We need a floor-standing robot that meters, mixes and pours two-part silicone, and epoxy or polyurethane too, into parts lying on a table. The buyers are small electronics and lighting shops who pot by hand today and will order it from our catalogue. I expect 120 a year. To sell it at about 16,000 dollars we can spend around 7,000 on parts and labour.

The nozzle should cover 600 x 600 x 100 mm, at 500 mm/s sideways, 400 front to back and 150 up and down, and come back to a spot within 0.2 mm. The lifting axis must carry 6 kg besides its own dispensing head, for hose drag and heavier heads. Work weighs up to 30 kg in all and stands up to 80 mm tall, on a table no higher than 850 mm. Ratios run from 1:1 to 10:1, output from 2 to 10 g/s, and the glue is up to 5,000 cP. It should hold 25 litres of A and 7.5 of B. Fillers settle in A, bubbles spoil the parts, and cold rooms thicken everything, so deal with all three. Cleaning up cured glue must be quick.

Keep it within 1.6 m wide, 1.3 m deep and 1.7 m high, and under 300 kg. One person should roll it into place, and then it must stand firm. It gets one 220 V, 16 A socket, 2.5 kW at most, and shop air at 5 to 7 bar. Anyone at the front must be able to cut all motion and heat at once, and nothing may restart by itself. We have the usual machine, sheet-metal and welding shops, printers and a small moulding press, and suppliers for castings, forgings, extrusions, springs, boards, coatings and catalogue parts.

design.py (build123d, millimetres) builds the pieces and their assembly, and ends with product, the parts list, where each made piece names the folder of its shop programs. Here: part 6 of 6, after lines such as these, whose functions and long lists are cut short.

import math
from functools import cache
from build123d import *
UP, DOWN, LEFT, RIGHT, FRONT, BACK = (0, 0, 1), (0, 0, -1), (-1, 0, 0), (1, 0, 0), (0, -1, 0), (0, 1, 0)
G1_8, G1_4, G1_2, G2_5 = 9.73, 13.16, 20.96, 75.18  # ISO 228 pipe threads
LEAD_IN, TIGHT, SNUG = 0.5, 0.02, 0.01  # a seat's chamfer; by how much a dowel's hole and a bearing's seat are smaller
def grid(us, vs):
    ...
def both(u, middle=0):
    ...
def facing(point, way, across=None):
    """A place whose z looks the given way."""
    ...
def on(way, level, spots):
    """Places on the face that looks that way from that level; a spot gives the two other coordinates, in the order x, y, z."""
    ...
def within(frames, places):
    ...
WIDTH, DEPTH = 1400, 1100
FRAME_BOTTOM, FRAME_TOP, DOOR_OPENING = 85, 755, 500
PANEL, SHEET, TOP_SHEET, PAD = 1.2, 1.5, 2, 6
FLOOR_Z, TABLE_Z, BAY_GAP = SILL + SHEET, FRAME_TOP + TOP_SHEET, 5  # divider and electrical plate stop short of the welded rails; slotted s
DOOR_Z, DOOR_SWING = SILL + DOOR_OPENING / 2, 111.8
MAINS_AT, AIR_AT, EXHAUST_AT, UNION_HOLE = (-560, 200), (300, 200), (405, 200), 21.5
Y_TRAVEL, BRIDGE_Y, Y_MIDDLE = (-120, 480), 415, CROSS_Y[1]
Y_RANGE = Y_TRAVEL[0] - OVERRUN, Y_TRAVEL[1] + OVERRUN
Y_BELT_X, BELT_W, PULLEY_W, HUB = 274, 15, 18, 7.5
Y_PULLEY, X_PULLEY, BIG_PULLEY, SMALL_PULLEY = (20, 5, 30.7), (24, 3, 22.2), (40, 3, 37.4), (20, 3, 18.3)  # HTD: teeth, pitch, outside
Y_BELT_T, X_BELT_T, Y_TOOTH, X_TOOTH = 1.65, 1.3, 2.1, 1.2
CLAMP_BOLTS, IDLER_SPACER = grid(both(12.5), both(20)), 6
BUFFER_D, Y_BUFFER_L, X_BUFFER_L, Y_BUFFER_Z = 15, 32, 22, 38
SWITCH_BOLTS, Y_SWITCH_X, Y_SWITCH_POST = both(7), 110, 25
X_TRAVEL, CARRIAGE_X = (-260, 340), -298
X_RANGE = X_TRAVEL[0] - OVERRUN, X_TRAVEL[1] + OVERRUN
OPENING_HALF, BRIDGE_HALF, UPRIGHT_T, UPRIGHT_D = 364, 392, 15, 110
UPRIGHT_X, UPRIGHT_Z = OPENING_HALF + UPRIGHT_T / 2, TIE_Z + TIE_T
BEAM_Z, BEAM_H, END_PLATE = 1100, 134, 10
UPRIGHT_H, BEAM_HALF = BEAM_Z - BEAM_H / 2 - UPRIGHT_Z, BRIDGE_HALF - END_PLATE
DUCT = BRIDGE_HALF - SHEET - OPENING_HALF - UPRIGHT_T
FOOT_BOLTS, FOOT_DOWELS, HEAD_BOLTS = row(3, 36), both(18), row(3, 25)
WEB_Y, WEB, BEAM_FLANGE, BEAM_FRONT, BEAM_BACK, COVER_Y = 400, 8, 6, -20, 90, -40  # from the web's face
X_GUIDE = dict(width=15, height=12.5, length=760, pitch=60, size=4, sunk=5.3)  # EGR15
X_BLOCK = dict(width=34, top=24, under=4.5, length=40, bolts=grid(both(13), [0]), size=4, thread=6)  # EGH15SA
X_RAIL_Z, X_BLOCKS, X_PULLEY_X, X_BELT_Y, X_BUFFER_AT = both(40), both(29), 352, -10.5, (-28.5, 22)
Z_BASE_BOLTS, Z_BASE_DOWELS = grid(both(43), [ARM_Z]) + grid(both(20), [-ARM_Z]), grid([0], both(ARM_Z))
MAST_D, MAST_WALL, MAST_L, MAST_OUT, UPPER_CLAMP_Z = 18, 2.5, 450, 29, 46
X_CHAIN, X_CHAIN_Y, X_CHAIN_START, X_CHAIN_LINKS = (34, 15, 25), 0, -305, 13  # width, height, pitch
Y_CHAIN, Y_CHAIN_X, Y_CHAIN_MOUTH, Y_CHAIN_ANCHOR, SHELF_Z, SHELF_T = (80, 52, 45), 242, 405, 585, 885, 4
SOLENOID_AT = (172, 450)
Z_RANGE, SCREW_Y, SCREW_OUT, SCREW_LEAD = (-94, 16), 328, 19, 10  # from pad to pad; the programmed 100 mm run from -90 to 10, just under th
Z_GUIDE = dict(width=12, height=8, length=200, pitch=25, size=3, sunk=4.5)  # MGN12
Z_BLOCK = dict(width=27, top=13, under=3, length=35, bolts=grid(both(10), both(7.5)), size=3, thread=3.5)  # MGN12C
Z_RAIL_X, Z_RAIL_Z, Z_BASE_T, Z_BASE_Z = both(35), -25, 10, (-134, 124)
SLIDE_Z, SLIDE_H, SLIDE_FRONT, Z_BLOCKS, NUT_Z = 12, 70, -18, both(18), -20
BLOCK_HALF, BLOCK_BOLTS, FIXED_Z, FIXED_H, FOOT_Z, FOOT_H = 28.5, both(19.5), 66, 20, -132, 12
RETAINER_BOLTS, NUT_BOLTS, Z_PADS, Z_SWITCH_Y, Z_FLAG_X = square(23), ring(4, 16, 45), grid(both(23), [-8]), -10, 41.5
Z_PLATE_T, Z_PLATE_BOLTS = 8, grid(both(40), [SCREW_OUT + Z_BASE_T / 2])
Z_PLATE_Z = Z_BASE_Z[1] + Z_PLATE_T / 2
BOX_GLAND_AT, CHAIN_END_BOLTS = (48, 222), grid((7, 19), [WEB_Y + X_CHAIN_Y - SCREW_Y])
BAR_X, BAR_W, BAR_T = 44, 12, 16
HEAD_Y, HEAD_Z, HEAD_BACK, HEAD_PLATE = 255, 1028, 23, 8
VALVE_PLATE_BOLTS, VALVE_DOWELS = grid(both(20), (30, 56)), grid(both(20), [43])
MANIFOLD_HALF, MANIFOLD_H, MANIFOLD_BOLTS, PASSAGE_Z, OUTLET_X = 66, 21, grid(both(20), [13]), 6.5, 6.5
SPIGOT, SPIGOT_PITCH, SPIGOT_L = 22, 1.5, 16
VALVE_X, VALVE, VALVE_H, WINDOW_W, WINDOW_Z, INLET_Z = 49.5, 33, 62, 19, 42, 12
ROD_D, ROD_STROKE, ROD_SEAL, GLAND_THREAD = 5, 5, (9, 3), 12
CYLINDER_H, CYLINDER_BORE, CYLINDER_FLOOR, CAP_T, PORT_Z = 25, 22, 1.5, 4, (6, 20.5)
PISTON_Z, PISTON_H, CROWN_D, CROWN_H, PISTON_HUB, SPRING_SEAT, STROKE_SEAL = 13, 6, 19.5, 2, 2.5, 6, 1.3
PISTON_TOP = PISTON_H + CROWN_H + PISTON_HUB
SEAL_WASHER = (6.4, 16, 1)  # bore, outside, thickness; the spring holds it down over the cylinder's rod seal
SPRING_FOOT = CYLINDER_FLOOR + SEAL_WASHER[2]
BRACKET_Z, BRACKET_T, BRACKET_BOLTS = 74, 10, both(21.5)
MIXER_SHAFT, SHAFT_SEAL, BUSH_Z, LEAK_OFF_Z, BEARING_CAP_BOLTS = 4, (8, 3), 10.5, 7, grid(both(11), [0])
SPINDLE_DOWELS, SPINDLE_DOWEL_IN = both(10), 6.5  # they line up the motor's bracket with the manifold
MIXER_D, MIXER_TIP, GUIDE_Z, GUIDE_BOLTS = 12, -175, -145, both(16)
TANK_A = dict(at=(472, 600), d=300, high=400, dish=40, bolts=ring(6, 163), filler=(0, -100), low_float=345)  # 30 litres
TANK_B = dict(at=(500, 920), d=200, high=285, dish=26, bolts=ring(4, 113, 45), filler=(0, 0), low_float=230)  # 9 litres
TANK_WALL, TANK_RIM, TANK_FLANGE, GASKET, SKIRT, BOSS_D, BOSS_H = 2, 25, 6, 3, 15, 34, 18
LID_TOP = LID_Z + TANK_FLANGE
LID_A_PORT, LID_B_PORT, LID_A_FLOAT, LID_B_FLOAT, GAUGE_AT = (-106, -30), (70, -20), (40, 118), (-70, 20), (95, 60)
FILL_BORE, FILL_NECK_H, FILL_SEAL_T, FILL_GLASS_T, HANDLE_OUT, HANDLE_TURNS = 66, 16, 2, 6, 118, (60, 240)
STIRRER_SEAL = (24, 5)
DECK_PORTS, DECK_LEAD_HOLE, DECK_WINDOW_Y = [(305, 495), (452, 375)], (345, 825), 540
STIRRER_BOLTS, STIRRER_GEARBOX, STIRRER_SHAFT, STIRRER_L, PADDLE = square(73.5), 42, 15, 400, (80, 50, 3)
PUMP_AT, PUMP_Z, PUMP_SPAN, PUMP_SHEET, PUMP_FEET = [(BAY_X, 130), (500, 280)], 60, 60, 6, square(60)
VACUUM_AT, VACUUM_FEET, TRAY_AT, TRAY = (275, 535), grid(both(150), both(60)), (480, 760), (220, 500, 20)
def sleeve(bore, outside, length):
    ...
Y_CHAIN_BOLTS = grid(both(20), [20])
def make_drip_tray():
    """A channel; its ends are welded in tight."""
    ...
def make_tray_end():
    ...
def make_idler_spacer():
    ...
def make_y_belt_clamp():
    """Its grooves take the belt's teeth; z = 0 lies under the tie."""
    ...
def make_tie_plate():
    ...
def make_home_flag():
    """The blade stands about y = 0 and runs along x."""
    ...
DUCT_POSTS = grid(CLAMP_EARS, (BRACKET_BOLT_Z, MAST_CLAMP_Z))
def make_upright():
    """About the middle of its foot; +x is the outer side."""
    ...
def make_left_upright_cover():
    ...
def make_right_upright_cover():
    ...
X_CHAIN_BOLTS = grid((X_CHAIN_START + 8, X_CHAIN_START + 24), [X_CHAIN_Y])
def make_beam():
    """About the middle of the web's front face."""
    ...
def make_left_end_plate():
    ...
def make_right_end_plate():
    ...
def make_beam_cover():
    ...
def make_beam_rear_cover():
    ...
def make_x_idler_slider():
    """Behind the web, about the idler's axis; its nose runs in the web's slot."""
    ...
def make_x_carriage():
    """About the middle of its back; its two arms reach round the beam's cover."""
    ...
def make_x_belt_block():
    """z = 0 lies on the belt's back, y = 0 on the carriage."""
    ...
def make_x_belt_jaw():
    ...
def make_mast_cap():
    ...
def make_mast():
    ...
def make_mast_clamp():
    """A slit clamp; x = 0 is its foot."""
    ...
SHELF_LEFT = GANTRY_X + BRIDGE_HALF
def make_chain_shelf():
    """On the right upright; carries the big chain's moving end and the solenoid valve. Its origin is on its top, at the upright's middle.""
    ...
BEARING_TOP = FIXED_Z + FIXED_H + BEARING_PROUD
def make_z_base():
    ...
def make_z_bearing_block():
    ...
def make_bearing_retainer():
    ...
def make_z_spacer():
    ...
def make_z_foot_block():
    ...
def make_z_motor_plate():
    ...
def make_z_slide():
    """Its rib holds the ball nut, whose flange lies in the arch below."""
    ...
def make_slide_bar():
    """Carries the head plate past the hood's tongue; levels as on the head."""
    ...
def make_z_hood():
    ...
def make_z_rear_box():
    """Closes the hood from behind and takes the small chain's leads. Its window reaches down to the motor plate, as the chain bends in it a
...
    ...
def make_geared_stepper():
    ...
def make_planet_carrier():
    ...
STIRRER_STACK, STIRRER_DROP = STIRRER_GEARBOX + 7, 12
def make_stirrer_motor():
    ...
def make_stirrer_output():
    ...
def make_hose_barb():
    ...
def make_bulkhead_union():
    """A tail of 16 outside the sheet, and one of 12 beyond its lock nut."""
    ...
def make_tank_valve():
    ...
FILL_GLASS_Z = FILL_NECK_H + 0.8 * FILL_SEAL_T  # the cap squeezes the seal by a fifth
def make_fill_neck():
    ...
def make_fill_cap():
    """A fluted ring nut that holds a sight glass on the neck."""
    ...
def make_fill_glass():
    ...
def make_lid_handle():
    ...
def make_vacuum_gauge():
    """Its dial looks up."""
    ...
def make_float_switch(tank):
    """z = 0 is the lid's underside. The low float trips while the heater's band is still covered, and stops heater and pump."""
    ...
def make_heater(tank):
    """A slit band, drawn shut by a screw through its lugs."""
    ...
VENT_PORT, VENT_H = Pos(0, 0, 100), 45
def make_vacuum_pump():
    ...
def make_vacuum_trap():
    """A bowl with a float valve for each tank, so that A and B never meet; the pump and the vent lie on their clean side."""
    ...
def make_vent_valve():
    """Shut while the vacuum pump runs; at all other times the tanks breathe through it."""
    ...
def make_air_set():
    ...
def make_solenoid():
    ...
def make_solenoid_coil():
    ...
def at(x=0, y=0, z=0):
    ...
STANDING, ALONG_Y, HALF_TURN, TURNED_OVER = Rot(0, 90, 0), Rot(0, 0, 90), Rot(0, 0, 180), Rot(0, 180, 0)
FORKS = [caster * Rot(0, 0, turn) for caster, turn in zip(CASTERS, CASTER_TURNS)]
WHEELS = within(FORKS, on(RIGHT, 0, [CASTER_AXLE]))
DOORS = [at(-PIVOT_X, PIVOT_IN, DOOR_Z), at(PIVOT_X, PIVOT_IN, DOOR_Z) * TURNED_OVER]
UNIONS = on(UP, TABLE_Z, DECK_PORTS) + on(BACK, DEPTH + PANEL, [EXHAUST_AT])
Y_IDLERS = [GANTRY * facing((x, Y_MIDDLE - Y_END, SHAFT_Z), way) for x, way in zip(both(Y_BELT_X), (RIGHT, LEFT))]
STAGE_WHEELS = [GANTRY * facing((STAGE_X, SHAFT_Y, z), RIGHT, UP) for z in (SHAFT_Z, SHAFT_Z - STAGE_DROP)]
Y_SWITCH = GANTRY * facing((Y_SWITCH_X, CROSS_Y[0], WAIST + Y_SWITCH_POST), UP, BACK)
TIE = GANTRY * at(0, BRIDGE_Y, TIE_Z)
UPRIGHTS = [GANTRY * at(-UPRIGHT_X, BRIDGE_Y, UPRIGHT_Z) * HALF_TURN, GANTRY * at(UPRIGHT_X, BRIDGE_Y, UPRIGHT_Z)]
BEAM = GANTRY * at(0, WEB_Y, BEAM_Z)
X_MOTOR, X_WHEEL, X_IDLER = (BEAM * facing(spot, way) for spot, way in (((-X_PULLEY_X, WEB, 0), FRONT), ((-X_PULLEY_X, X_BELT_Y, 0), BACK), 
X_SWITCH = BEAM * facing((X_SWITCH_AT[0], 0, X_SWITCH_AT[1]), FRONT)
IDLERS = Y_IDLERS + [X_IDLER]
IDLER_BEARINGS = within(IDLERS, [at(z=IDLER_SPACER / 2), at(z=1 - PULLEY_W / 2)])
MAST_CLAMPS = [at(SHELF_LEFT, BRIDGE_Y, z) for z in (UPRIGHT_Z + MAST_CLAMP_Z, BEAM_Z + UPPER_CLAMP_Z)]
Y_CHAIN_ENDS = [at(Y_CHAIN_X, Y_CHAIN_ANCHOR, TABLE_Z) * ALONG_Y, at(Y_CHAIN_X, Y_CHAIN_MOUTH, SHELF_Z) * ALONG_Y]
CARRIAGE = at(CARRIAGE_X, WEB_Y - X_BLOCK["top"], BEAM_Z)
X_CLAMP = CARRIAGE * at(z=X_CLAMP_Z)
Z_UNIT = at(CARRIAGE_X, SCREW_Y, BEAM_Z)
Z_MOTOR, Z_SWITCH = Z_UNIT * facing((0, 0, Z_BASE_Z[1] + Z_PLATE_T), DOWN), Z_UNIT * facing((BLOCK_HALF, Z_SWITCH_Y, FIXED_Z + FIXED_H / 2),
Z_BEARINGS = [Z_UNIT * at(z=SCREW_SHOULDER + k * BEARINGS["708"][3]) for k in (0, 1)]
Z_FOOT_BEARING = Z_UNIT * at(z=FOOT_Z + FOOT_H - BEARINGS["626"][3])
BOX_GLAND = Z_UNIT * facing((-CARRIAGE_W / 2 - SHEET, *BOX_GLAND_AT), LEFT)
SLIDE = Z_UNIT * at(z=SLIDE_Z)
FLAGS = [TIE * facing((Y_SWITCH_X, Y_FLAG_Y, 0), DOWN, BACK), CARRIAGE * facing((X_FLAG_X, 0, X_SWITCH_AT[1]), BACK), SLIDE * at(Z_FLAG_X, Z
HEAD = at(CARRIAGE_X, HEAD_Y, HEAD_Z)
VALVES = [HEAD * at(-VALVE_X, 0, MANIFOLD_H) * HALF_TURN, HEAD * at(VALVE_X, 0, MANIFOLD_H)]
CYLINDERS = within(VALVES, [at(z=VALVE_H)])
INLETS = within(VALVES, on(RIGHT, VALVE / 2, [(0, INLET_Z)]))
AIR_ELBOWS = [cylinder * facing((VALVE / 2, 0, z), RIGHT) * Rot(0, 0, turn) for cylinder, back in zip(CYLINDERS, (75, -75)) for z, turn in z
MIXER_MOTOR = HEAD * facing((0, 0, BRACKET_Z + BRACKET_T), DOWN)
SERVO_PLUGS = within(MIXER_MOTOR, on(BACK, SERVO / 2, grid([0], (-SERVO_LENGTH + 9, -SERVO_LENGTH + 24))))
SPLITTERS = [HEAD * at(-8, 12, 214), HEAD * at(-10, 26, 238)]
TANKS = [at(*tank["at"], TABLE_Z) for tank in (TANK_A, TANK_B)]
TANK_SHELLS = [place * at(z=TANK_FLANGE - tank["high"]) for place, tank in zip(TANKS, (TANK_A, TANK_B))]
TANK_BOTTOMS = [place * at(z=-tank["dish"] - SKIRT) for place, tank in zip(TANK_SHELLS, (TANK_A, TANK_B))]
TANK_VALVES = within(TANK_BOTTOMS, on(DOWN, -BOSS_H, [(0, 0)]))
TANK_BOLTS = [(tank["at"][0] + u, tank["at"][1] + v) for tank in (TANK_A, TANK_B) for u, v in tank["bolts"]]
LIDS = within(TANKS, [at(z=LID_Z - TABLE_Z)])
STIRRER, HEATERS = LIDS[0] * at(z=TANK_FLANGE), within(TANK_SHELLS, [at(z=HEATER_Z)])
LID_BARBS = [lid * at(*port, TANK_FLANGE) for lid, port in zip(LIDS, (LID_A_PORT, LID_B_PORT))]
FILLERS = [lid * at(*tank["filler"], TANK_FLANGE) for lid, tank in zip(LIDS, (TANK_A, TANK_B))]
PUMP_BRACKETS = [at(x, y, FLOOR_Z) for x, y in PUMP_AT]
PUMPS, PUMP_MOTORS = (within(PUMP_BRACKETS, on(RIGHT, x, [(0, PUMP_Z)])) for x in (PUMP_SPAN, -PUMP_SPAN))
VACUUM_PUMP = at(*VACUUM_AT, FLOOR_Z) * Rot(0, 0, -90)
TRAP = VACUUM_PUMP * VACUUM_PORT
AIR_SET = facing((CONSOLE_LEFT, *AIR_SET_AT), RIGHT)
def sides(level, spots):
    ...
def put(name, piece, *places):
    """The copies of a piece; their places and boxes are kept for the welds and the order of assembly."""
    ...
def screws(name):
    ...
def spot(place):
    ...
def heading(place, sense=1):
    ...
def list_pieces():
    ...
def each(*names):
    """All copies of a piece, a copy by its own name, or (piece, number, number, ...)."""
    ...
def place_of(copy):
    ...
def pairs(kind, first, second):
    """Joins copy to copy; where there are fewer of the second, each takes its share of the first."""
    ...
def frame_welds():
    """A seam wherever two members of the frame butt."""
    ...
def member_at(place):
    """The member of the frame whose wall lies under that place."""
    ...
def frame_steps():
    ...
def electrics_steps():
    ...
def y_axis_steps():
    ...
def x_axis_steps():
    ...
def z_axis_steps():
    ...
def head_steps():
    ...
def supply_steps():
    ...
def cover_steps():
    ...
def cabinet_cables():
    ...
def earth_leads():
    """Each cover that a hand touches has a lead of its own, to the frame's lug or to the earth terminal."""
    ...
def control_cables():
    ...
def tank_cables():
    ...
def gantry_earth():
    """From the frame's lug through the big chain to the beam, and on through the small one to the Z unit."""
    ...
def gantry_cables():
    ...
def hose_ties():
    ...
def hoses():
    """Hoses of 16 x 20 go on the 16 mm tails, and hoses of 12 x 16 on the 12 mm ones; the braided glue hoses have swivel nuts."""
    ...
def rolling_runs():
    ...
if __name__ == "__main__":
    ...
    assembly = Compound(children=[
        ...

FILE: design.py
        *put("Y idler", make_idler(Y_PULLEY), Y_IDLERS),  # Y idler
        *put("X idler", make_idler(X_PULLEY), X_IDLER),  # X idler
        *put("Idler bearing", make_outer_ring("625"), IDLER_BEARINGS),  # Idler bearing
        *put("Idler bearing ring", make_inner_ring("625"), IDLER_BEARINGS),  # Idler bearing ring
        *put("Idler spacer", make_idler_spacer(), within(IDLERS, [at(z=-IDLER_SPACER / 2), at(z=1 - PULLEY_W / 2 - IDLER_SPACER)])),  # Idler spacer
        *put("Switch post", make_standoff(3, Y_SWITCH_POST, 5.5, 6), within(Y_SWITCH, on(UP, -Y_SWITCH_POST, grid(SWITCH_BOLTS, [0])))),  # Switch post
        *put("Home switch", make_home_switch(), Y_SWITCH, X_SWITCH, Z_SWITCH),  # Home switch
        *put("Home flag", make_home_flag(), FLAGS),  # Home flag
        *put("Tie plate", make_tie_plate(), TIE),  # Tie plate
        *put("Y belt clamp", make_y_belt_clamp(), [TIE * at(x) for x in both(Y_BELT_X)]),  # Y belt clamp
        *put("Upright dowel", make_dowel(20), within(TIE, on(UP, 1, grid(both(UPRIGHT_X), FOOT_DOWELS)))),  # Upright dowel
        *put("Upright", make_upright(), UPRIGHTS),  # Upright
        *put("Duct post", make_standoff(5, DUCT, 8, 8), within(UPRIGHTS[1], on(RIGHT, UPRIGHT_T / 2, DUCT_POSTS))),  # Duct post
        *put("Left upright cover", make_left_upright_cover(), UPRIGHTS[0]),  # Left upright cover
        *put("Right upright cover", make_right_upright_cover(), UPRIGHTS[1]),  # Right upright cover
        *put("Beam", make_beam(), BEAM),  # Beam
        *put("X rail", make_rail(X_GUIDE), [BEAM * facing((0, 0, z), FRONT, UP) for z in X_RAIL_Z]),  # X rail
        *put("X motor", make_stepper(76, brake=32), X_MOTOR),  # X motor
        *put("X rotor", make_stepper_rotor(76, 24), X_MOTOR),  # X rotor
        *put("X pulley", make_pulley(X_PULLEY, 8), X_WHEEL),  # X pulley
        *put("X belt", make_belt(X_PULLEY, X_PULLEY, 2 * X_PULLEY_X, X_BELT_T), X_WHEEL),  # X belt
        *put("X idler slider", make_x_idler_slider(), BEAM * at(X_PULLEY_X, WEB)),  # X idler slider
        *put("Left end plate", make_left_end_plate(), BEAM * at(-BEAM_HALF)),  # Left end plate
        *put("Right end plate", make_right_end_plate(), BEAM * at(BEAM_HALF)),  # Right end plate
        *put("X buffer", make_buffer(X_BUFFER_L), within(BEAM, sides(-BEAM_HALF, [X_BUFFER_AT]))),  # X buffer
        *put("Beam cover", make_beam_cover(), BEAM * at(y=COVER_Y)),  # Beam cover
        *put("Beam rear cover", make_beam_rear_cover(), BEAM * at(y=BEAM_BACK)),  # Beam rear cover
        *put("X chain", make_chain(X_CHAIN, X_CHAIN_LINKS, [(x - X_CHAIN_START, 0) for x, _ in X_CHAIN_BOLTS], 3), BEAM * at(X_CHAIN_START, X_CHAIN_Y, BEAM_H / 2)),  # X chain
        *put("Mast clamp", make_mast_clamp(), MAST_CLAMPS),  # Mast clamp
        *put("Mast", make_mast(), MAST_CLAMPS[0] * at(MAST_OUT, 0, -9)),  # Mast
        *put("Mast cap", make_mast_cap(), MAST_CLAMPS[0] * at(MAST_OUT, 0, MAST_L - 9)),  # Mast cap
        *put("Chain shelf", make_chain_shelf(), at(SHELF_LEFT, BRIDGE_Y, SHELF_Z)),  # Chain shelf
        *put("Y chain end", make_chain(Y_CHAIN, 2, [(v, u) for u, v in Y_CHAIN_BOLTS], 4), Y_CHAIN_ENDS),  # Y chain end
        *put("Solenoid valve", make_solenoid(), at(*SOLENOID_AT, SHELF_Z)),  # Solenoid valve
        *put("Solenoid coil", make_solenoid_coil(), at(*SOLENOID_AT, SHELF_Z)),  # Solenoid coil
        *put("X block", make_runner(X_GUIDE, X_BLOCK), [facing((CARRIAGE_X + x, WEB_Y, BEAM_Z + z), FRONT, UP) for x, z in grid(X_BLOCKS, X_RAIL_Z)]),  # X block
        *put("X carriage", make_x_carriage(), CARRIAGE),  # X carriage
        *put("X belt block", make_x_belt_block(), X_CLAMP),  # X belt block
        *put("X belt jaw", make_x_belt_jaw(), X_CLAMP),  # X belt jaw
        *put("Carriage dowel", make_dowel(16), within(Z_UNIT, on(BACK, SCREW_OUT + 3, Z_BASE_DOWELS))),  # Carriage dowel
        *put("Z base", make_z_base(), Z_UNIT),  # Z base
        *put("Z rail", make_rail(Z_GUIDE), within(Z_UNIT, on(FRONT, SCREW_OUT, grid(Z_RAIL_X, [Z_RAIL_Z])))),  # Z rail
        *put("Z bearing block", make_z_bearing_block(), Z_UNIT * at(z=FIXED_Z)),  # Z bearing block
        *put("Z bearing", make_outer_ring("708"), Z_BEARINGS),  # Z bearing
        *put("Z bearing ring", make_inner_ring("708"), Z_BEARINGS),  # Z bearing ring
        *put("Bearing retainer", make_bearing_retainer(), Z_UNIT * at(z=BEARING_TOP)),  # Bearing retainer
        *put("Z spacer", make_z_spacer(), Z_UNIT * at(z=BEARING_TOP)),  # Z spacer
        *put("Z lock nut", make_nut("ISO4035", 8), Z_UNIT * at(z=LOCK_NUT_Z)),  # Z lock nut
        *put("Z foot block", make_z_foot_block(), Z_UNIT * at(z=FOOT_Z)),  # Z foot block
        *put("Z foot bearing", make_outer_ring("626"), Z_FOOT_BEARING),  # Z foot bearing
        *put("Z foot bearing ring", make_inner_ring("626"), Z_FOOT_BEARING),  # Z foot bearing ring
        *put("Z pad", make_rubber_pad(), within(Z_UNIT, on(UP, FIXED_Z, Z_PADS) + on(DOWN, FOOT_Z + FOOT_H, Z_PADS))),  # Z pad
        *put("Ball screw", make_ball_screw(), Z_UNIT),  # Ball screw
        *put("Z coupling", make_coupling(20, 25, 6, 8), Z_UNIT * at(z=LOCK_NUT_Z + 20.5)),  # Z coupling
        *put("Z motor plate", make_z_motor_plate(), Z_UNIT * at(z=Z_PLATE_Z)),  # Z motor plate
        *put("Z motor", make_stepper(56, brake=38), Z_MOTOR),  # Z motor
        *put("Z rotor", make_stepper_rotor(56, 21), Z_MOTOR),  # Z rotor
        *put("X chain end", make_chain(X_CHAIN, 1, [(x, 0) for x, _ in CHAIN_END_BOLTS], 3, 16 - (X_CHAIN[1] + Z_PLATE_T) / 2), Z_UNIT * at(0, CHAIN_END_BOLTS[0][1], Z_BASE_Z[1] + Z_PLATE_T)),  # X chain end
        *put("Z hood", make_z_hood(), Z_UNIT),  # Z hood
        *put("Z rear box", make_z_rear_box(), Z_UNIT),  # Z rear box
        *put("Box gland", make_cable_gland(16, 7), BOX_GLAND),  # Box gland
        *put("Box gland nut", hex_nut(16, 20, 4), within(BOX_GLAND, on(DOWN, -SHEET, [(0, 0)]))),  # Box gland nut
        *put("Z block", make_runner(Z_GUIDE, Z_BLOCK), within(SLIDE, on(FRONT, SCREW_OUT, grid(Z_RAIL_X, Z_BLOCKS)))),  # Z block
        *put("Z slide", make_z_slide(), SLIDE),  # Z slide
        *put("Ball nut", make_ball_nut(), SLIDE * at(z=NUT_Z)),  # Ball nut
        *put("Slide bar", make_slide_bar(), [HEAD * at(x, PLATE_FRONT + HEAD_PLATE) for x in both(BAR_X)]),  # Slide bar
        *put("Head plate", make_head_plate(), HEAD * at(y=PLATE_FRONT)),  # Head plate
        *put("Valve dowel", make_dowel(14), within(HEAD, on(BACK, HEAD_BACK + 1.5, VALVE_DOWELS))),  # Valve dowel
        *put("Valve plate", make_valve_plate(), HEAD * at(y=HEAD_BACK)),  # Valve plate
        *put("Spindle dowel", make_dowel(14), within(HEAD, on(BACK, HEAD_BACK - SPINDLE_DOWEL_IN, VALVE_BACK_DOWELS))),  # Spindle dowel
        *put("Manifold", make_manifold(), HEAD),  # Manifold
        *put("Face ring", make_o_ring(*FACE_RING), within(VALVES, [at(z=-RING_GROOVE / 2)])),  # Face ring
        *put("Valve body", make_valve_body(), VALVES),  # Valve body
        *put("Rod seal", make_lip_seal(ROD_D, *ROD_SEAL), within(VALVES, [at(), at(z=GLAND_SEAT + ROD_SEAL[1]) * TURNED_OVER, at(z=VALVE_H + CYLINDER_FLOOR - ROD_SEAL[1])])),  # Rod seal
        *put("Gland", make_gland(), within(VALVES, [at(z=WINDOW_Z)])),  # Gland
        *put("Valve rod", make_valve_rod(), VALVES),  # Valve rod
        *put("Cylinder", make_cylinder(), CYLINDERS),  # Cylinder
        *put("Retaining washer", sleeve(*SEAL_WASHER), within(CYLINDERS, [at(z=CYLINDER_FLOOR)])),  # Retaining washer
        *put("Valve spring", make_valve_spring(), within(CYLINDERS, [at(z=SPRING_FOOT)])),  # Valve spring
        *put("Piston", make_piston(), within(CYLINDERS, [at(z=PISTON_Z)])),  # Piston
        *put("Piston ring", make_o_ring(*PISTON_RING), within(CYLINDERS, [at(z=PISTON_Z + PISTON_H / 2)])),  # Piston ring
        *put("Cap ring", make_o_ring(*CAP_RING), within(CYLINDERS, [at(z=CYLINDER_H - RING_GROOVE / 2)])),  # Cap ring
        *put("Cylinder cap", make_cylinder_cap(), within(CYLINDERS, [at(z=CYLINDER_H)])),  # Cylinder cap
        *put("Stroke screw A", make_stroke_screw_a(), CYLINDERS[0] * at(z=PISTON_Z + PISTON_TOP)),  # Stroke screw A
        *put("Stroke screw B", make_stroke_screw_b(), CYLINDERS[1] * at(z=PISTON_Z + PISTON_TOP)),  # Stroke screw B
        *put("Stroke nut", make_nut("ISO4035", 6), within(CYLINDERS, [at(z=CYLINDER_H + CAP_T + CAP_BOSS + STROKE_SEAL)])),  # Stroke nut
        *put("Stroke seal", sleeve(6.1, 12, STROKE_SEAL), within(CYLINDERS, [at(z=CYLINDER_H + CAP_T + CAP_BOSS)])),  # Stroke seal
        *put("Air elbow", make_air_elbow(), AIR_ELBOWS),  # Air elbow
        *put("Air splitter", make_air_splitter(), SPLITTERS),  # Air splitter
        *put("Inlet valve", make_inlet(INLET_A), INLETS[0]),  # Inlet valve
        *put("Inlet handle", make_inlet_handle(), INLETS[0] * at(z=INLET_A["reach"] + INLET_A["nut"] / 2)),  # Inlet handle
        *put("Inlet elbow", make_inlet(INLET_B), INLETS[1]),  # Inlet elbow
        *put("Shaft seal", make_lip_seal(MIXER_SHAFT, SHAFT_SEAL[0] + 0.1, SHAFT_SEAL[1]), [HEAD * at(z=k * SHAFT_SEAL[1] - SPIGOT_L) * TURNED_OVER for k in (1, 2)]),  # Shaft seal
        *put("Shaft bush", make_shaft_bush(), HEAD * at(z=BUSH_Z)),  # Shaft bush
        *put("Mixer bearing", make_outer_ring("624"), HEAD * at(z=MIXER_BEARING_Z)),  # Mixer bearing
        *put("Mixer bearing ring", make_inner_ring("624"), HEAD * at(z=MIXER_BEARING_Z)),  # Mixer bearing ring
        *put("Bearing cap", make_bearing_cap(), HEAD * at(z=MANIFOLD_H)),  # Bearing cap
        *put("Mixer shaft", make_mixer_shaft(), HEAD),  # Mixer shaft
        *put("Drive pin", sleeve(0.9, DRIVE_PIN[0] + TIGHT, DRIVE_PIN[1]), HEAD * facing((-DRIVE_PIN[1] / 2, 0, PIN_Z), RIGHT)),  # Drive pin
        *put("Mixer coupling", make_coupling(14, 24, SHAFT_TOP_D, 8), HEAD * at(z=BRACKET_Z - 14)),  # Mixer coupling
        *put("Motor bracket", make_motor_bracket(), HEAD * at(z=BRACKET_Z)),  # Motor bracket
        *put("Mixer motor", make_servo(), MIXER_MOTOR),  # Mixer motor
        *put("Mixer rotor", make_servo_rotor(), MIXER_MOTOR),  # Mixer rotor
        *put("Servo plug", make_servo_plug(), SERVO_PLUGS),  # Servo plug
        *put("Mixer tube", make_mixer_tube(), HEAD),  # Mixer tube
        *put("Mixer element", make_mixer_element(), HEAD),  # Mixer element
        *put("Mixer nut", make_mixer_nut(), HEAD),  # Mixer nut
        *put("Tube guide", make_tube_guide(), HEAD * at(z=GUIDE_Z)),  # Tube guide
        *put("Tank A shell", make_tank_a_shell(), TANK_SHELLS[0]),  # Tank A shell
        *put("Tank B shell", make_tank_b_shell(), TANK_SHELLS[1]),  # Tank B shell
        *put("Tank A bottom", make_tank_a_bottom(), TANK_BOTTOMS[0]),  # Tank A bottom
        *put("Tank B bottom", make_tank_b_bottom(), TANK_BOTTOMS[1]),  # Tank B bottom
        *put("Tank A flange", make_tank_a_flange(), TANKS[0]),  # Tank A flange
        *put("Tank B flange", make_tank_b_flange(), TANKS[1]),  # Tank B flange
        *put("Tank A gasket", make_tank_a_gasket(), TANKS[0] * at(z=TANK_FLANGE)),  # Tank A gasket

        *put("Tank B gasket", make_tank_b_gasket(), TANKS[1] * at(z=TANK_FLANGE)),  # Tank B gasket
        *put("Tank A lid", make_tank_a_lid(), LIDS[0]),  # Tank A lid
        *put("Tank B lid", make_tank_b_lid(), LIDS[1]),  # Tank B lid
        *put("Outlet boss", make_outlet_boss(), TANK_BOTTOMS),  # Outlet boss
        *put("Tank valve", make_tank_valve(), TANK_VALVES),  # Tank valve
        *put("Wing nut", make_wing_nut(), on(UP, LID_TOP, TANK_BOLTS)),  # Wing nut
        *put("Heater A", make_heater(TANK_A), HEATERS[0]),  # Heater A
        *put("Heater B", make_heater(TANK_B), HEATERS[1]),  # Heater B
        *put("Long float switch", make_float_switch(TANK_A), LIDS[0] * at(*LID_A_FLOAT)),  # Long float switch
        *put("Float switch", make_float_switch(TANK_B), LIDS[1] * at(*LID_B_FLOAT)),  # Float switch
        *put("Fill neck", make_fill_neck(), FILLERS),  # Fill neck
        *put("Fill seal", sleeve(FILL_BORE, G2_5 - 0.2, FILL_SEAL_T), within(FILLERS, [at(z=FILL_NECK_H)])),  # Fill seal
        *put("Fill glass", make_fill_glass(), within(FILLERS, [at(z=FILL_GLASS_Z)])),  # Fill glass
        *put("Fill cap", make_fill_cap(), FILLERS),  # Fill cap
        *put("Lid handle", make_lid_handle(), [STIRRER * Rot(0, 0, turn) * at(y=HANDLE_OUT) for turn in HANDLE_TURNS]),  # Lid handle
        *put("Vacuum gauge", make_vacuum_gauge(), STIRRER * at(*GAUGE_AT)),  # Vacuum gauge
        *put("Hose barb", make_hose_barb(), LID_BARBS, within(PUMPS, [SUCTION_PORT])),  # Hose barb
        *put("Bulkhead union", make_bulkhead_union(), UNIONS),  # Bulkhead union
        *put("Barb nut", hex_nut(G1_2, 26, 6), on(DOWN, FRAME_TOP, DECK_PORTS), on(FRONT, DEPTH, [EXHAUST_AT])),  # Barb nut
        *put("Stirrer seal", make_lip_seal(STIRRER_SHAFT, STIRRER_SEAL[0] + 0.2, STIRRER_SEAL[1]), STIRRER * at(z=-STIRRER_SEAL[1])),  # Stirrer seal
        *put("Stirrer motor", make_stirrer_motor(), STIRRER),  # Stirrer motor
        *put("Stirrer output", make_stirrer_output(), STIRRER),  # Stirrer output
        *put("Stirrer shaft", make_stirrer_shaft(), STIRRER * at(z=-STIRRER_DROP)),  # Stirrer shaft
        *put("Stirrer nut", make_lock_nut(5), within(STIRRER, on(BACK, STIRRER_TUBE / 2, [(0, -STIRRER_DROP - STIRRER_PIN)]))),  # Stirrer nut
        *put("Paddle", make_paddle(), [STIRRER * Rot(0, 0, turn) * at(STIRRER_TUBE / 2, 0, rise - STIRRER_DROP - STIRRER_L) for turn, rise in ((0, 5), (180, 5), (90, 150), (270, 150))]),  # Paddle
        *put("Pump bracket", make_pump_bracket(), PUMP_BRACKETS),  # Pump bracket
        *put("Pump A", make_pump(), PUMPS[0]),  # Pump A
        *put("Pump B", make_pump(), PUMPS[1]),  # Pump B
        *put("Relief valve", make_relief_valve(), PUMPS),  # Relief valve
        *put("Hose nipple", make_hose_nipple(), within(PUMPS, [PRESSURE_PORT])),  # Hose nipple
        *put("Glue pressure switch", make_pressure_switch(), within(PUMPS, [SWITCH_PORT])),  # Glue pressure switch
        *put("Pump A gear", make_pump_shaft(), PUMPS[0]),  # Pump A gear
        *put("Pump B gear", make_pump_shaft(), PUMPS[1]),  # Pump B gear
        *put("Pump coupling", make_coupling(32, 44, PUMP_SHAFT, GEAR_SHAFT), within(PUMP_BRACKETS, on(LEFT, 0, [(0, PUMP_Z)]))),  # Pump coupling
        *put("Pump motor", make_geared_stepper(), PUMP_MOTORS),  # Pump motor
        *put("Pump rotor", make_stepper_rotor(76, GEARBOX - 30), within(PUMP_MOTORS, [at(z=-GEARBOX)])),  # Pump rotor
        *put("Planet carrier", make_planet_carrier(), PUMP_MOTORS),  # Planet carrier
        *put("Drip tray", make_drip_tray(), at(*TRAY_AT, FLOOR_Z)),  # Drip tray
        *put("Tray end", make_tray_end(), [at(TRAY_AT[0], y, FLOOR_Z) for y in both(TRAY[1] / 2 - 4, TRAY_AT[1])]),  # Tray end
        *put("Vacuum pump", make_vacuum_pump(), VACUUM_PUMP),  # Vacuum pump
        *put("Vacuum trap", make_vacuum_trap(), TRAP),  # Vacuum trap
        *put("Vent valve", make_vent_valve(), TRAP * VENT_PORT),  # Vent valve
        *put("Air set", make_air_set(), AIR_SET),  # Air set
        *screws("Caster screw"),  # Caster screw
        *screws("Floor screw"),  # Floor screw
        *screws("Divider screw"),  # Divider screw
        *screws("Strap screw"),  # Strap screw
        *screws("Main switch screw"),  # Main switch screw
        *screws("Panel screw"),  # Panel screw
        *screws("Fan screw"),  # Fan screw
        *screws("Pivot screw"),  # Pivot screw
        *screws("Catch screw"),  # Catch screw
        *screws("Strip screw"),  # Strip screw
        *screws("Console screw"),  # Console screw
        *screws("Console foot screw"),  # Console foot screw
        *screws("Socket screw"),  # Socket screw
        *screws("Stirrup screw"),  # Stirrup screw
        *screws("Tower screw"),  # Tower screw
        *screws("Switch plate screw"),  # Switch plate screw
        *screws("Guard screw"),  # Guard screw
        *screws("Table plate screw"),  # Table plate screw
        *screws("Table screw"),  # Table screw
        *screws("Deck screw"),  # Deck screw
        *screws("Plate screw"),  # Plate screw
        *screws("Plate bolt"),  # Plate bolt
        *screws("DIN rail screw"),  # DIN rail screw
        *screws("Driver screw"),  # Driver screw
        *screws("Earth screw"),  # Earth screw
        *screws("Frame earth screw"),  # Frame earth screw
        *screws("Card screw"),  # Card screw
        *screws("Bed screw"),  # Bed screw
        *screws("Y rail screw"),  # Y rail screw
        *screws("Y stop screw"),  # Y stop screw
        *screws("Housing screw"),  # Housing screw
        *screws("Idler plate screw"),  # Idler plate screw
        *screws("Jack screw"),  # Jack screw
        *screws("Idler axle"),  # Idler axle
        *screws("Shaft set screw"),  # Shaft set screw
        *screws("Motor set screw"),  # Motor set screw
        *screws("Y motor screw"),  # Y motor screw
        *screws("Switch screw"),  # Switch screw
        *screws("Flag screw"),  # Flag screw
        *screws("Tie screw"),  # Tie screw
        *screws("Y clamp screw"),  # Y clamp screw
        *screws("Upright screw"),  # Upright screw
        *screws("Upright cover screw"),  # Upright cover screw
        *screws("Beam screw"),  # Beam screw
        *screws("X rail screw"),  # X rail screw
        *screws("X motor screw"),  # X motor screw
        *screws("Slider screw"),  # Slider screw
        *screws("Tension screw"),  # Tension screw
        *screws("End plate screw"),  # End plate screw
        *screws("Beam cover screw"),  # Beam cover screw
        *screws("Rear cover screw"),  # Rear cover screw
        *screws("X chain screw"),  # X chain screw
        *screws("Mast clamp screw"),  # Mast clamp screw
        *screws("Pinch screw"),  # Pinch screw
        *screws("Shelf screw"),  # Shelf screw
        *screws("Y chain screw"),  # Y chain screw
        *screws("Deck chain screw"),  # Deck chain screw
        *screws("Solenoid screw"),  # Solenoid screw
        *screws("Carriage screw"),  # Carriage screw
        *screws("Belt block screw"),  # Belt block screw
        *screws("Jaw screw"),  # Jaw screw
        *screws("Z base screw"),  # Z base screw
        *screws("Z rail screw"),  # Z rail screw
        *screws("Z block screw"),  # Z block screw
        *screws("Retainer screw"),  # Retainer screw
        *screws("Z plate screw"),  # Z plate screw
        *screws("Z motor screw"),  # Z motor screw
        *screws("Chain end screw"),  # Chain end screw
        *screws("Hood screw"),  # Hood screw
        *screws("Slide screw"),  # Slide screw
        *screws("Ball nut screw"),  # Ball nut screw
        *screws("Bar screw"),  # Bar screw
        *screws("Head plate screw"),  # Head plate screw
        *screws("Valve plate screw"),  # Valve plate screw
        *screws("Valve back screw"),  # Valve back screw
        *screws("Valve screw"),  # Valve screw
        *screws("Passage plug"),  # Passage plug
        *screws("Cylinder screw"),  # Cylinder screw
        *screws("Bearing cap screw"),  # Bearing cap screw
        *screws("Servo screw"),  # Servo screw
        *screws("Guide screw"),  # Guide screw
        *screws("Guide set screw"),  # Guide set screw
        *screws("Tank bolt"),  # Tank bolt
        *screws("Heater screw"),  # Heater screw
        *screws("Stirrer screw"),  # Stirrer screw
        *screws("Stirrer pin"),  # Stirrer pin
        *screws("Pump screw"),  # Pump screw
        *screws("Relief valve screw"),  # Relief valve screw
        *screws("Gearbox screw"),  # Gearbox screw
        *screws("Pump bracket bolt"),  # Pump bracket bolt
        *screws("Vacuum pump bolt"),  # Vacuum pump bolt
        *screws("Air set screw"),  # Air set screw
    ])

    def hinge(name, base, place, **more):
        return {"name": name, "type": "hinge", "on": base, "moves": name, "at": spot(place), "axis": heading(place), **more}

    def slide(name, base, moves, place, way, limits):
        return {"name": name, "type": "slide", "on": base, "moves": moves, "at": spot(place), "axis": list(way), "range": list(limits)}

    def stop(joint, value, *between):
        return {"joint": joint, "at": value, "between": list(between)}

    def motor(joint, fixed, moving, rated, peak, speed, **more):
        return {"joint": joint, "by": [fixed, moving], "rated": rated, "peak": peak, "speed": speed, **more}

    SIDES = (1, "a"), (2, "b")
    SHOT = {"rod a": ROD_STROKE, "rod b": ROD_STROKE}
    product = {
        "name": "Two-part silicone potting robot",
        "yearly": 120,
        "pieces": list_pieces(),
        "bodies": {
            "frame": each("Sill rail"),
            "bridge": each("Y block", "Tie plate", "Tie screw", "Y belt clamp", "Y clamp screw", "Home flag-1", ("Flag screw", 1, 2), "Upright dowel", "Upright", "Upright screw", "Duct post",
                           "Left upright cover", "Right upright cover", "Upright cover screw", "Beam", "Beam screw", "X rail", "X rail screw", "X motor", "X motor screw", "X belt", "X idler slider",
                           "Slider screw", "Tension screw", "Idler axle-3", ("Idler spacer", 5, 6), ("Idler bearing ring", 5, 6), "Left end plate", "Right end plate", "End plate screw", "X buffer",
                           "Beam cover", "Beam cover screw", "Beam rear cover", "Rear cover screw", "X chain", "X chain screw", "Mast clamp", "Mast clamp screw", "Pinch screw", "Mast", "Mast cap", "Chain shelf",
                           "Shelf screw", "Y chain end-2", "Y chain screw", "Cover grommet", "Solenoid valve", "Solenoid coil", "Solenoid screw", "Home switch-2", ("Switch screw", 3, 4),
                           "Beam grommet", "Earth washer-9", "Earth lug-9", "Earth screw-2"),
            "carriage": each("X block", "X carriage", "Carriage screw", "X belt block", "Belt block screw", "X belt jaw", "Jaw screw", "Home flag-2", ("Flag screw", 3, 4), "Carriage dowel", "Z base",
                             "Z base screw", "Z rail", "Z rail screw", "Z bearing block", "Z bearing", "Bearing retainer", "Retainer screw", "Z foot block", "Z foot bearing", "Z block screw", "Z pad",
                             "Z motor plate", "Z plate screw", "Z motor", "Z motor screw", "X chain end", "Chain end screw", "Z hood", "Z rear box", "Hood screw", "Box gland", "Box gland nut",
                             "Home switch-3", ("Switch screw", 5, 6), "Earth washer-10", "Earth lug-10", "Earth screw-3"),
            "slide": each("Z block", "Z slide", "Slide screw", "Ball nut", "Ball nut screw", "Home flag-3", ("Flag screw", 5, 6), "Slide bar", "Bar screw", "Head plate", "Head plate screw", "Valve dowel",
                          "Valve plate", "Valve plate screw", "Valve back screw", "Manifold", "Passage plug", "Face ring", "Valve body", "Valve screw", "Rod seal", "Gland", "Cylinder", "Retaining washer", "Valve spring",
                          "Cap ring", "Cylinder cap", "Cylinder screw", "Stroke screw A", "Stroke screw B", "Stroke nut", "Stroke seal", "Air elbow", "Air splitter", "Inlet valve", "Inlet handle", "Inlet elbow",
                          "Shaft seal", "Shaft bush", "Mixer bearing", "Bearing cap", "Bearing cap screw", "Motor bracket", "Mixer motor", "Servo plug", "Servo screw", "Mixer tube", "Mixer nut",
                          "Tube guide", "Guide screw", "Guide set screw", "Spindle dowel"),
            "mixer": each("Mixer rotor", "Mixer coupling", "Mixer shaft", "Mixer bearing ring", "Drive pin", "Mixer element"),
            "y shaft": each("Cross shaft", "Y pulley", "Big pulley", "Shaft set screw", "Shaft spacer", "Shaft bearing ring"),
            "y rotor": each("Y rotor", "Small pulley", "Motor set screw-1"),
            "left idler": each("Y idler-1", ("Idler bearing", 1, 2)),
            "right idler": each("Y idler-2", ("Idler bearing", 3, 4)),
            "x rotor": each("X rotor", "X pulley", "Motor set screw-2"),
            "x idler": each("X idler", ("Idler bearing", 5, 6)),
            "z screw": each("Ball screw", "Z bearing ring", "Z spacer", "Z lock nut", "Z foot bearing ring", "Z coupling", "Z rotor"),
            "stirrer": each("Stirrer output", "Stirrer shaft", "Stirrer pin", "Stirrer nut", "Paddle"),
            "left door": each("Door-1", "Door pull-1", ("Pull nut", 1, 2), "Earth stud-4", "Earth washer-4", "Earth lug-4", "Earth nut-4"),
            "right door": each("Door-2", "Door pull-2", ("Pull nut", 3, 4), "Earth stud-5", "Earth washer-5", "Earth lug-5", "Earth nut-5"),
            **{f"{part} {k}": each((f"Caster {part}", k)) for part in ("fork", "wheel") for k in (1, 2, 3, 4)},
            **{f"rod {side}": each(("Valve rod", k), ("Piston", k), ("Piston ring", k)) for k, side in SIDES},
            **{f"pump {side}": each(f"Pump {side.upper()} gear", ("Pump coupling", k), ("Planet carrier", k)) for k, side in SIDES},
            **{f"pump rotor {side}": each(("Pump rotor", k)) for k, side in SIDES},
        },
        "joins": [
            *frame_welds(), *[[plug, post, "weld"] for plug, post in zip(each("Foot plug"), each(("Corner post", 1, 2), "Console post", "Corner post-3"))],
            *pairs("weld", ("Pivot boss", 1, 2), "Sill rail"), *pairs("weld", ("Pivot boss", 3, 4), "Lintel rail"),
            *pairs("weld", "Console cheek", "Console shell"), *pairs("weld", "Paddle", "Stirrer shaft"),
            *pairs("weld", "Tray end", "Drip tray"), *pairs("weld", "Lid handle", "Tank A lid"), *[[f"Fill neck-{k}", f"Tank {side.upper()} lid-1", "weld"] for k, side in SIDES],
            *[[f"Tank {side} {part}-1", f"Tank {side} shell-1", "weld"] for side in "AB" for part in ("flange", "bottom")],
            *[[f"Outlet boss-{k}", f"Tank {side.upper()} bottom-1", "weld"] for k, side in SIDES], *[[f"Heater {side}-1", f"Tank {side} shell-1", "clamp"] for side in "AB"],
            *pairs("press", ("Clinch nut", 1, 2), "Button strip"), *pairs("press", ("Clinch nut", 3, 4), "Console shell"), *pairs("press", "Card post", "Electrical plate"),
            *pairs("press", "Plate nut", "Electrical plate"), *pairs("press", "Divider nut", "Divider"), *[[nut, member_at(place_of(nut)), "crimp"] for nut in each("Rivet nut")],
            *[[stud, cover, "press"] for stud, cover in zip(each("Earth stud"), each("Left panel", "Right panel", "Rear panel", "Door", "Console shell"))],
            # Anaerobic adhesive locks these threads, and seals those that hold glue, air or vacuum.
            *pairs("glue", "Passage plug", "Manifold"), *pairs("glue", "Piston", "Valve rod"), *pairs("glue", "Stirrer screw", "Tank A lid"), *pairs("glue", "Z lock nut", "Ball screw"),
            *pairs("glue", "Gland", "Valve body"), ["Inlet valve-1", "Valve body-1", "glue"], ["Inlet elbow-1", "Valve body-2", "glue"], *pairs("glue", "Tank valve", "Outlet boss"),
            *[[fitting, "Tank A lid-1", "glue"] for fitting in each("Hose barb-1", "Long float switch", "Vacuum gauge")], *[[fitting, "Tank B lid-1", "glue"] for fitting in each("Hose barb-2", "Float switch")],
            *[[fitting, f"Relief valve-{k}", "glue"] for k in (1, 2) for fitting in each(("Hose barb", 2 + k), ("Hose nipple", k), ("Glue pressure switch", k))],
            *pairs("glue", "Vacuum trap", "Vacuum pump"), *pairs("glue", "Vent valve", "Vacuum trap"),
            *[[screw, wheel, "glue"] for screw, wheel in zip(each("Shaft set screw", "Motor set screw"), each("Y pulley", "Big pulley", "Small pulley", "X pulley"))],
            *[[module, "DIN rail-1", "snap"] for module in each(*MODULES)], ["Drip tray-1", "Floor-1", "rests"], ["Cable clip-1", "Corner post-1", "glue"], ["Cable clip-2", "Console post-1", "glue"],
            *pairs("press", "Upright dowel", "Tie plate"), *pairs("press", "Carriage dowel", "X carriage"), *pairs("press", "Valve dowel", "Head plate"), *pairs("press", "Spindle dowel", "Valve plate"),
            *pairs("press", "Shaft bearing", "Shaft housing"), *pairs("press", "Shaft bearing ring", "Cross shaft"), *pairs("press", ("Idler bearing", 1, 2, 3, 4), "Y idler"),
            *pairs("press", ("Idler bearing", 5, 6), "X idler"), *pairs("press", "Z foot bearing", "Z foot block"), *pairs("press", "Z foot bearing ring", "Ball screw"),
            *pairs("press", "Shaft seal", "Manifold"), *pairs("press", "Mixer bearing ring", "Mixer shaft"), *pairs("press", "Shaft bush", "Manifold"),
            *pairs("press", "Drive pin", "Mixer shaft"), *pairs("press", "Stirrer seal", "Tank A lid"), *pairs("press", "Mast cap", "Mast"),
            *pairs("glue", ("Z pad", 1, 2), "Z bearing block"), *pairs("glue", ("Z pad", 3, 4), "Z foot block"), *pairs("clamp", "Mast clamp", "Mast"),
            *[["Z coupling-1", shaft, "clamp"] for shaft in each("Ball screw", "Z rotor")], *[["Mixer coupling-1", shaft, "clamp"] for shaft in each("Mixer shaft", "Mixer rotor")],
            *[[f"Pump coupling-{k}", shaft, "clamp"] for k, side in SIDES for shaft in each(f"Pump {side.upper()} gear", ("Planet carrier", k))],
        ],
        "joints": [
            slide("y", "frame", "bridge", TIE, BACK, Y_RANGE),
            slide("x", "bridge", "carriage", CARRIAGE, RIGHT, X_RANGE),
            slide("z", "carriage", "slide", SLIDE, UP, Z_RANGE),
            hinge("mixer", "slide", HEAD),
            *[slide(f"rod {side}", "slide", f"rod {side}", VALVES[k - 1], DOWN, (0, ROD_STROKE)) for k, side in SIDES],
            hinge("y shaft", "frame", STAGE_WHEELS[0]),
            hinge("y rotor", "frame", STAGE_WHEELS[1]),
            hinge("left idler", "frame", Y_IDLERS[0]),
            hinge("right idler", "frame", Y_IDLERS[1] * TURNED_OVER),
            hinge("x rotor", "bridge", X_WHEEL),
            hinge("x idler", "bridge", X_IDLER * TURNED_OVER),
            hinge("z screw", "carriage", Z_UNIT),
            *[hinge(f"{name} {side}", "frame", PUMPS[k - 1]) for name in ("pump", "pump rotor") for k, side in SIDES],
            hinge("stirrer", "frame", STIRRER),
            *[hinge(f"fork {k}", "frame", fork) for k, fork in enumerate(FORKS, 1)],
            *[hinge(f"wheel {k}", f"fork {k}", wheel) for k, wheel in enumerate(WHEELS, 1)],
            # Shut, each door is held by the magnet in its catch; open, by the hand
            hinge("left door", "frame", DOORS[0] * TURNED_OVER, range=[0, DOOR_SWING], holds_by="hand"),
            hinge("right door", "frame", DOORS[1] * TURNED_OVER, range=[0, DOOR_SWING], holds_by="hand"),
        ],
        "stops": [
            stop("y", Y_RANGE[0], "Tie plate-1", "Y buffer-3"), stop("y", Y_RANGE[1], "Tie plate-1", "Y buffer-4"),
            stop("x", X_RANGE[0], "X carriage-1", "X buffer-2"), stop("x", X_RANGE[1], "X carriage-1", "X buffer-1"),
            stop("z", Z_RANGE[0], "Z slide-1", "Z pad-3"), stop("z", Z_RANGE[1], "Z slide-1", "Z pad-1"),
            *[stop(f"rod {side}", 0, f"Piston-{k}", f"Stroke screw {side.upper()}-1") for k, side in SIDES], *[stop(f"rod {side}", ROD_STROKE, f"Piston-{k}", f"Cylinder-{k}") for k, side in SIDES],
            stop("left door", 0, "Door-1", "Door catch-1"), stop("left door", DOOR_SWING, "Door-1", "Corner post-1"),
            stop("right door", 0, "Door-2", "Door catch-2"), stop("right door", DOOR_SWING, "Door-2", "Console post-1"),
        ],
        "couples": [
            {"follows": "y shaft", "drive": "y", "ratio": -360 / (Y_PULLEY[0] * Y_PULLEY[1]), "between": ["Y pulley-2", "Y belt clamp-2"], "belt": "Y belt-2"},
            {"follows": "y rotor", "drive": "y shaft", "between": ["Small pulley-1", "Big pulley-1"], "belt": "Stage belt-1"},
            {"follows": "left idler", "drive": "y shaft", "between": ["Y idler-1", "Y pulley-1"], "belt": "Y belt-1"},
            {"follows": "right idler", "drive": "y shaft", "between": ["Y idler-2", "Y pulley-2"], "belt": "Y belt-2"},
            {"follows": "x rotor", "drive": "x", "ratio": 360 / (X_PULLEY[0] * X_PULLEY[1]), "between": ["X pulley-1", "X belt jaw-1"], "belt": "X belt-1"},
            {"follows": "x idler", "drive": "x rotor", "between": ["X idler-1", "X pulley-1"], "belt": "X belt-1"},
            {"follows": "z screw", "drive": "z", "ratio": -360 / SCREW_LEAD, "between": ["Ball screw-1", "Ball nut-1"], "unit": True},
            *[{"follows": f"pump rotor {side}", "drive": f"pump {side}", "ratio": 10, "between": [f"Pump rotor-{k}", f"Planet carrier-{k}"], "unit": True} for k, side in SIDES],
        ],
        "springs": [{"copy": f"Valve spring-{k}", "from": ["slide", spot(CYLINDERS[k - 1] * at(z=SPRING_FOOT))], "to": [f"rod {side}", spot(CYLINDERS[k - 1] * at(z=PISTON_Z + SPRING_SEAT))]} for k, side in SIDES],
        "drives": [
            motor("y", "Y motor-1", "Y rotor-1", 130, 250, 400, brake=True),
            motor("x", "X motor-1", "X rotor-1", 90, 170, 500, brake=True),
            motor("z", "Z motor-1", "Z rotor-1", 400, 670, 150, brake=True),
            motor("mixer", "Mixer motor-1", "Mixer rotor-1", 0.32, 0.95, 18000),
            *[motor(f"rod {side}", f"Cylinder-{k}", f"Piston-{k}", 150, 190, 100) for k, side in SIDES],
            *[motor(f"pump {side}", f"Pump motor-{k}", f"Pump rotor-{k}", 7, 18, 600) for k, side in SIDES],
            motor("stirrer", "Stirrer motor-1", "Stirrer output-1", 6, 8, 300),
        ],
        "tools": [{"on": "Mixer tube-1", "at": spot(HEAD * at(z=MIXER_TIP)), "payload_kg": 6}],  # the Z axis's rating for valve and hose drag, put on top of the valve as drawn
        # Mains 220 V 16 A, 12 A drawn at most: cord 3 x 2.5 mm2 > main switch > breaker > 24 V supply (1.5 mm2), and contactor > terminals; up to the terminals in single cores of 2.5 mm2.
        # Fuses in the terminals guard each branch of 0.75 mm2: 48 V supply 5 A, servo driver 3.15 A, heater A 6.3 A, heater B 3.15 A, vacuum pump with vent valve 4 A slow, stirrer 0.8 A slow, controller 0.5 A.
        # Earth, never switched: the cord's earth core > earth terminal > plate and frame (2.5 mm2), console, left panel and left door; frame > right door, right and rear panels, and beam > Z unit (1.5 mm2).
        # Each lug lies on a serrated washer, and the paint is masked under it; the leads of heaters and mains motors have an earth core.
        # 48 V 12.5 A (motor supply): five stepper drivers of 5.6 A peak > Y, X and Z motors (X and Z through the big chain and the duct, Z on through the small chain), pump motors A and B.
        # 220 V through the servo driver (0.9 A, 2.7 A peak): mixer motor and its encoder in one lead, through both chains and the rear box's gland.
        # 220 V through the heater relays (4.5 A, 2.3 A): band heaters A and B; through the motor relays (0.6 A, 2.5 A): stirrer, and vacuum pump with its vent valve.
        # 24 V 5 A (control supply): PLC, safety relay, fan, screen, stack light; through a contact of the safety relay, the motion card with brakes and solenoid.
        # Motion card: step and direction to the X, Y and Z drivers; in, the three home switches, the pendant and the PLC's RUN; out, the solenoid valve, the X, Y and Z brakes (two cores of each motor's lead), BUSY and GLUE.
        # PLC: pulses to the pump drivers, speed to the servo driver, coils of the relays, stack light; in, buttons, toggles, float switches, air and glue pressure switches, the safety relay's signal contact, BUSY and GLUE.
        # GLUE is the signal that works the solenoid, so pumps and mixer run only while the valves are open. At 16 bar of glue the PLC stops both pumps and drops RUN; at 20 bar the relief valves open.
        # The temperature controller has a loop for each tank: it reads that heater's thermocouple and works that heater's relay, unless the tank's low float has tripped. The PLC enables one heater relay at a time, in turn while both tanks are cold. Each heater has its own thermostat and thermal fuse.
        # Both stop buttons and both door contacts lie in series before the safety relay, which drops the contactor and the card: all drives and heaters lose power, the brakes set,
        # and the solenoid falls back, so that air shuts the valves. With the air off, their springs shut them.
        # The relay closes again only when the amber button is pressed and let go. While it is open, the PLC clears RUN and its pump, mixer and relay outputs; they stay off until a new start, which homes the axes first.
        "cables": cabinet_cables() + earth_leads() + control_cables() + tank_cables() + gantry_cables() + gantry_earth() + hoses() + hose_ties() + rolling_runs(),
        # The endless belts are hung over the cross shaft before its housings go on, and the grommets are folded into their holes
        "order": frame_steps() + electrics_steps() + y_axis_steps() + x_axis_steps() + z_axis_steps() + head_steps() + supply_steps() + cover_steps(),
        "show": [
            {"move": {"x": -200, "y": -60, "stirrer": 180}, "seconds": 1},
            {"move": {"z": -70}, "seconds": 0.6},
            {"move": SHOT, "seconds": 0.2},
            {"move": {"x": 240, "mixer": 1440, "pump a": 360, "pump b": 180, "stirrer": 540}, "seconds": 1.4, "steady": True},
            {"move": {"y": 300, "mixer": 2880, "pump a": 720, "pump b": 360, "stirrer": 900}, "seconds": 1.2, "steady": True},
            {"move": {"x": -200, "mixer": 4320, "pump a": 1080, "pump b": 540, "stirrer": 1260}, "seconds": 1.4, "steady": True},
            {"move": dict.fromkeys(SHOT, 0), "seconds": 0.2},
            {"move": {"z": 0}, "seconds": 0.5},
            {"move": {"x": 0, "y": 0}, "seconds": 1},
        ],
        "carries": [{"on": ["Table-1"], "newtons": 300}],
        "spec": {
            "grams": 261000,
            "volts": 220, "watts": 2500, "hot": {"Heater A-1": 80, "Heater B-1": 80},
            "flows": [{"of": "silicone resin", "bar": 20, "in": spot(INLETS[k - 1] * at(z=5)), "out": spot(HEAD * at(z=MIXER_TIP + 2)), "open": {f"rod {side}": ROD_STROKE}, "shut": {f"rod {side}": 0}, "bore": 1}
                      for k, side in SIDES],
        },
    }
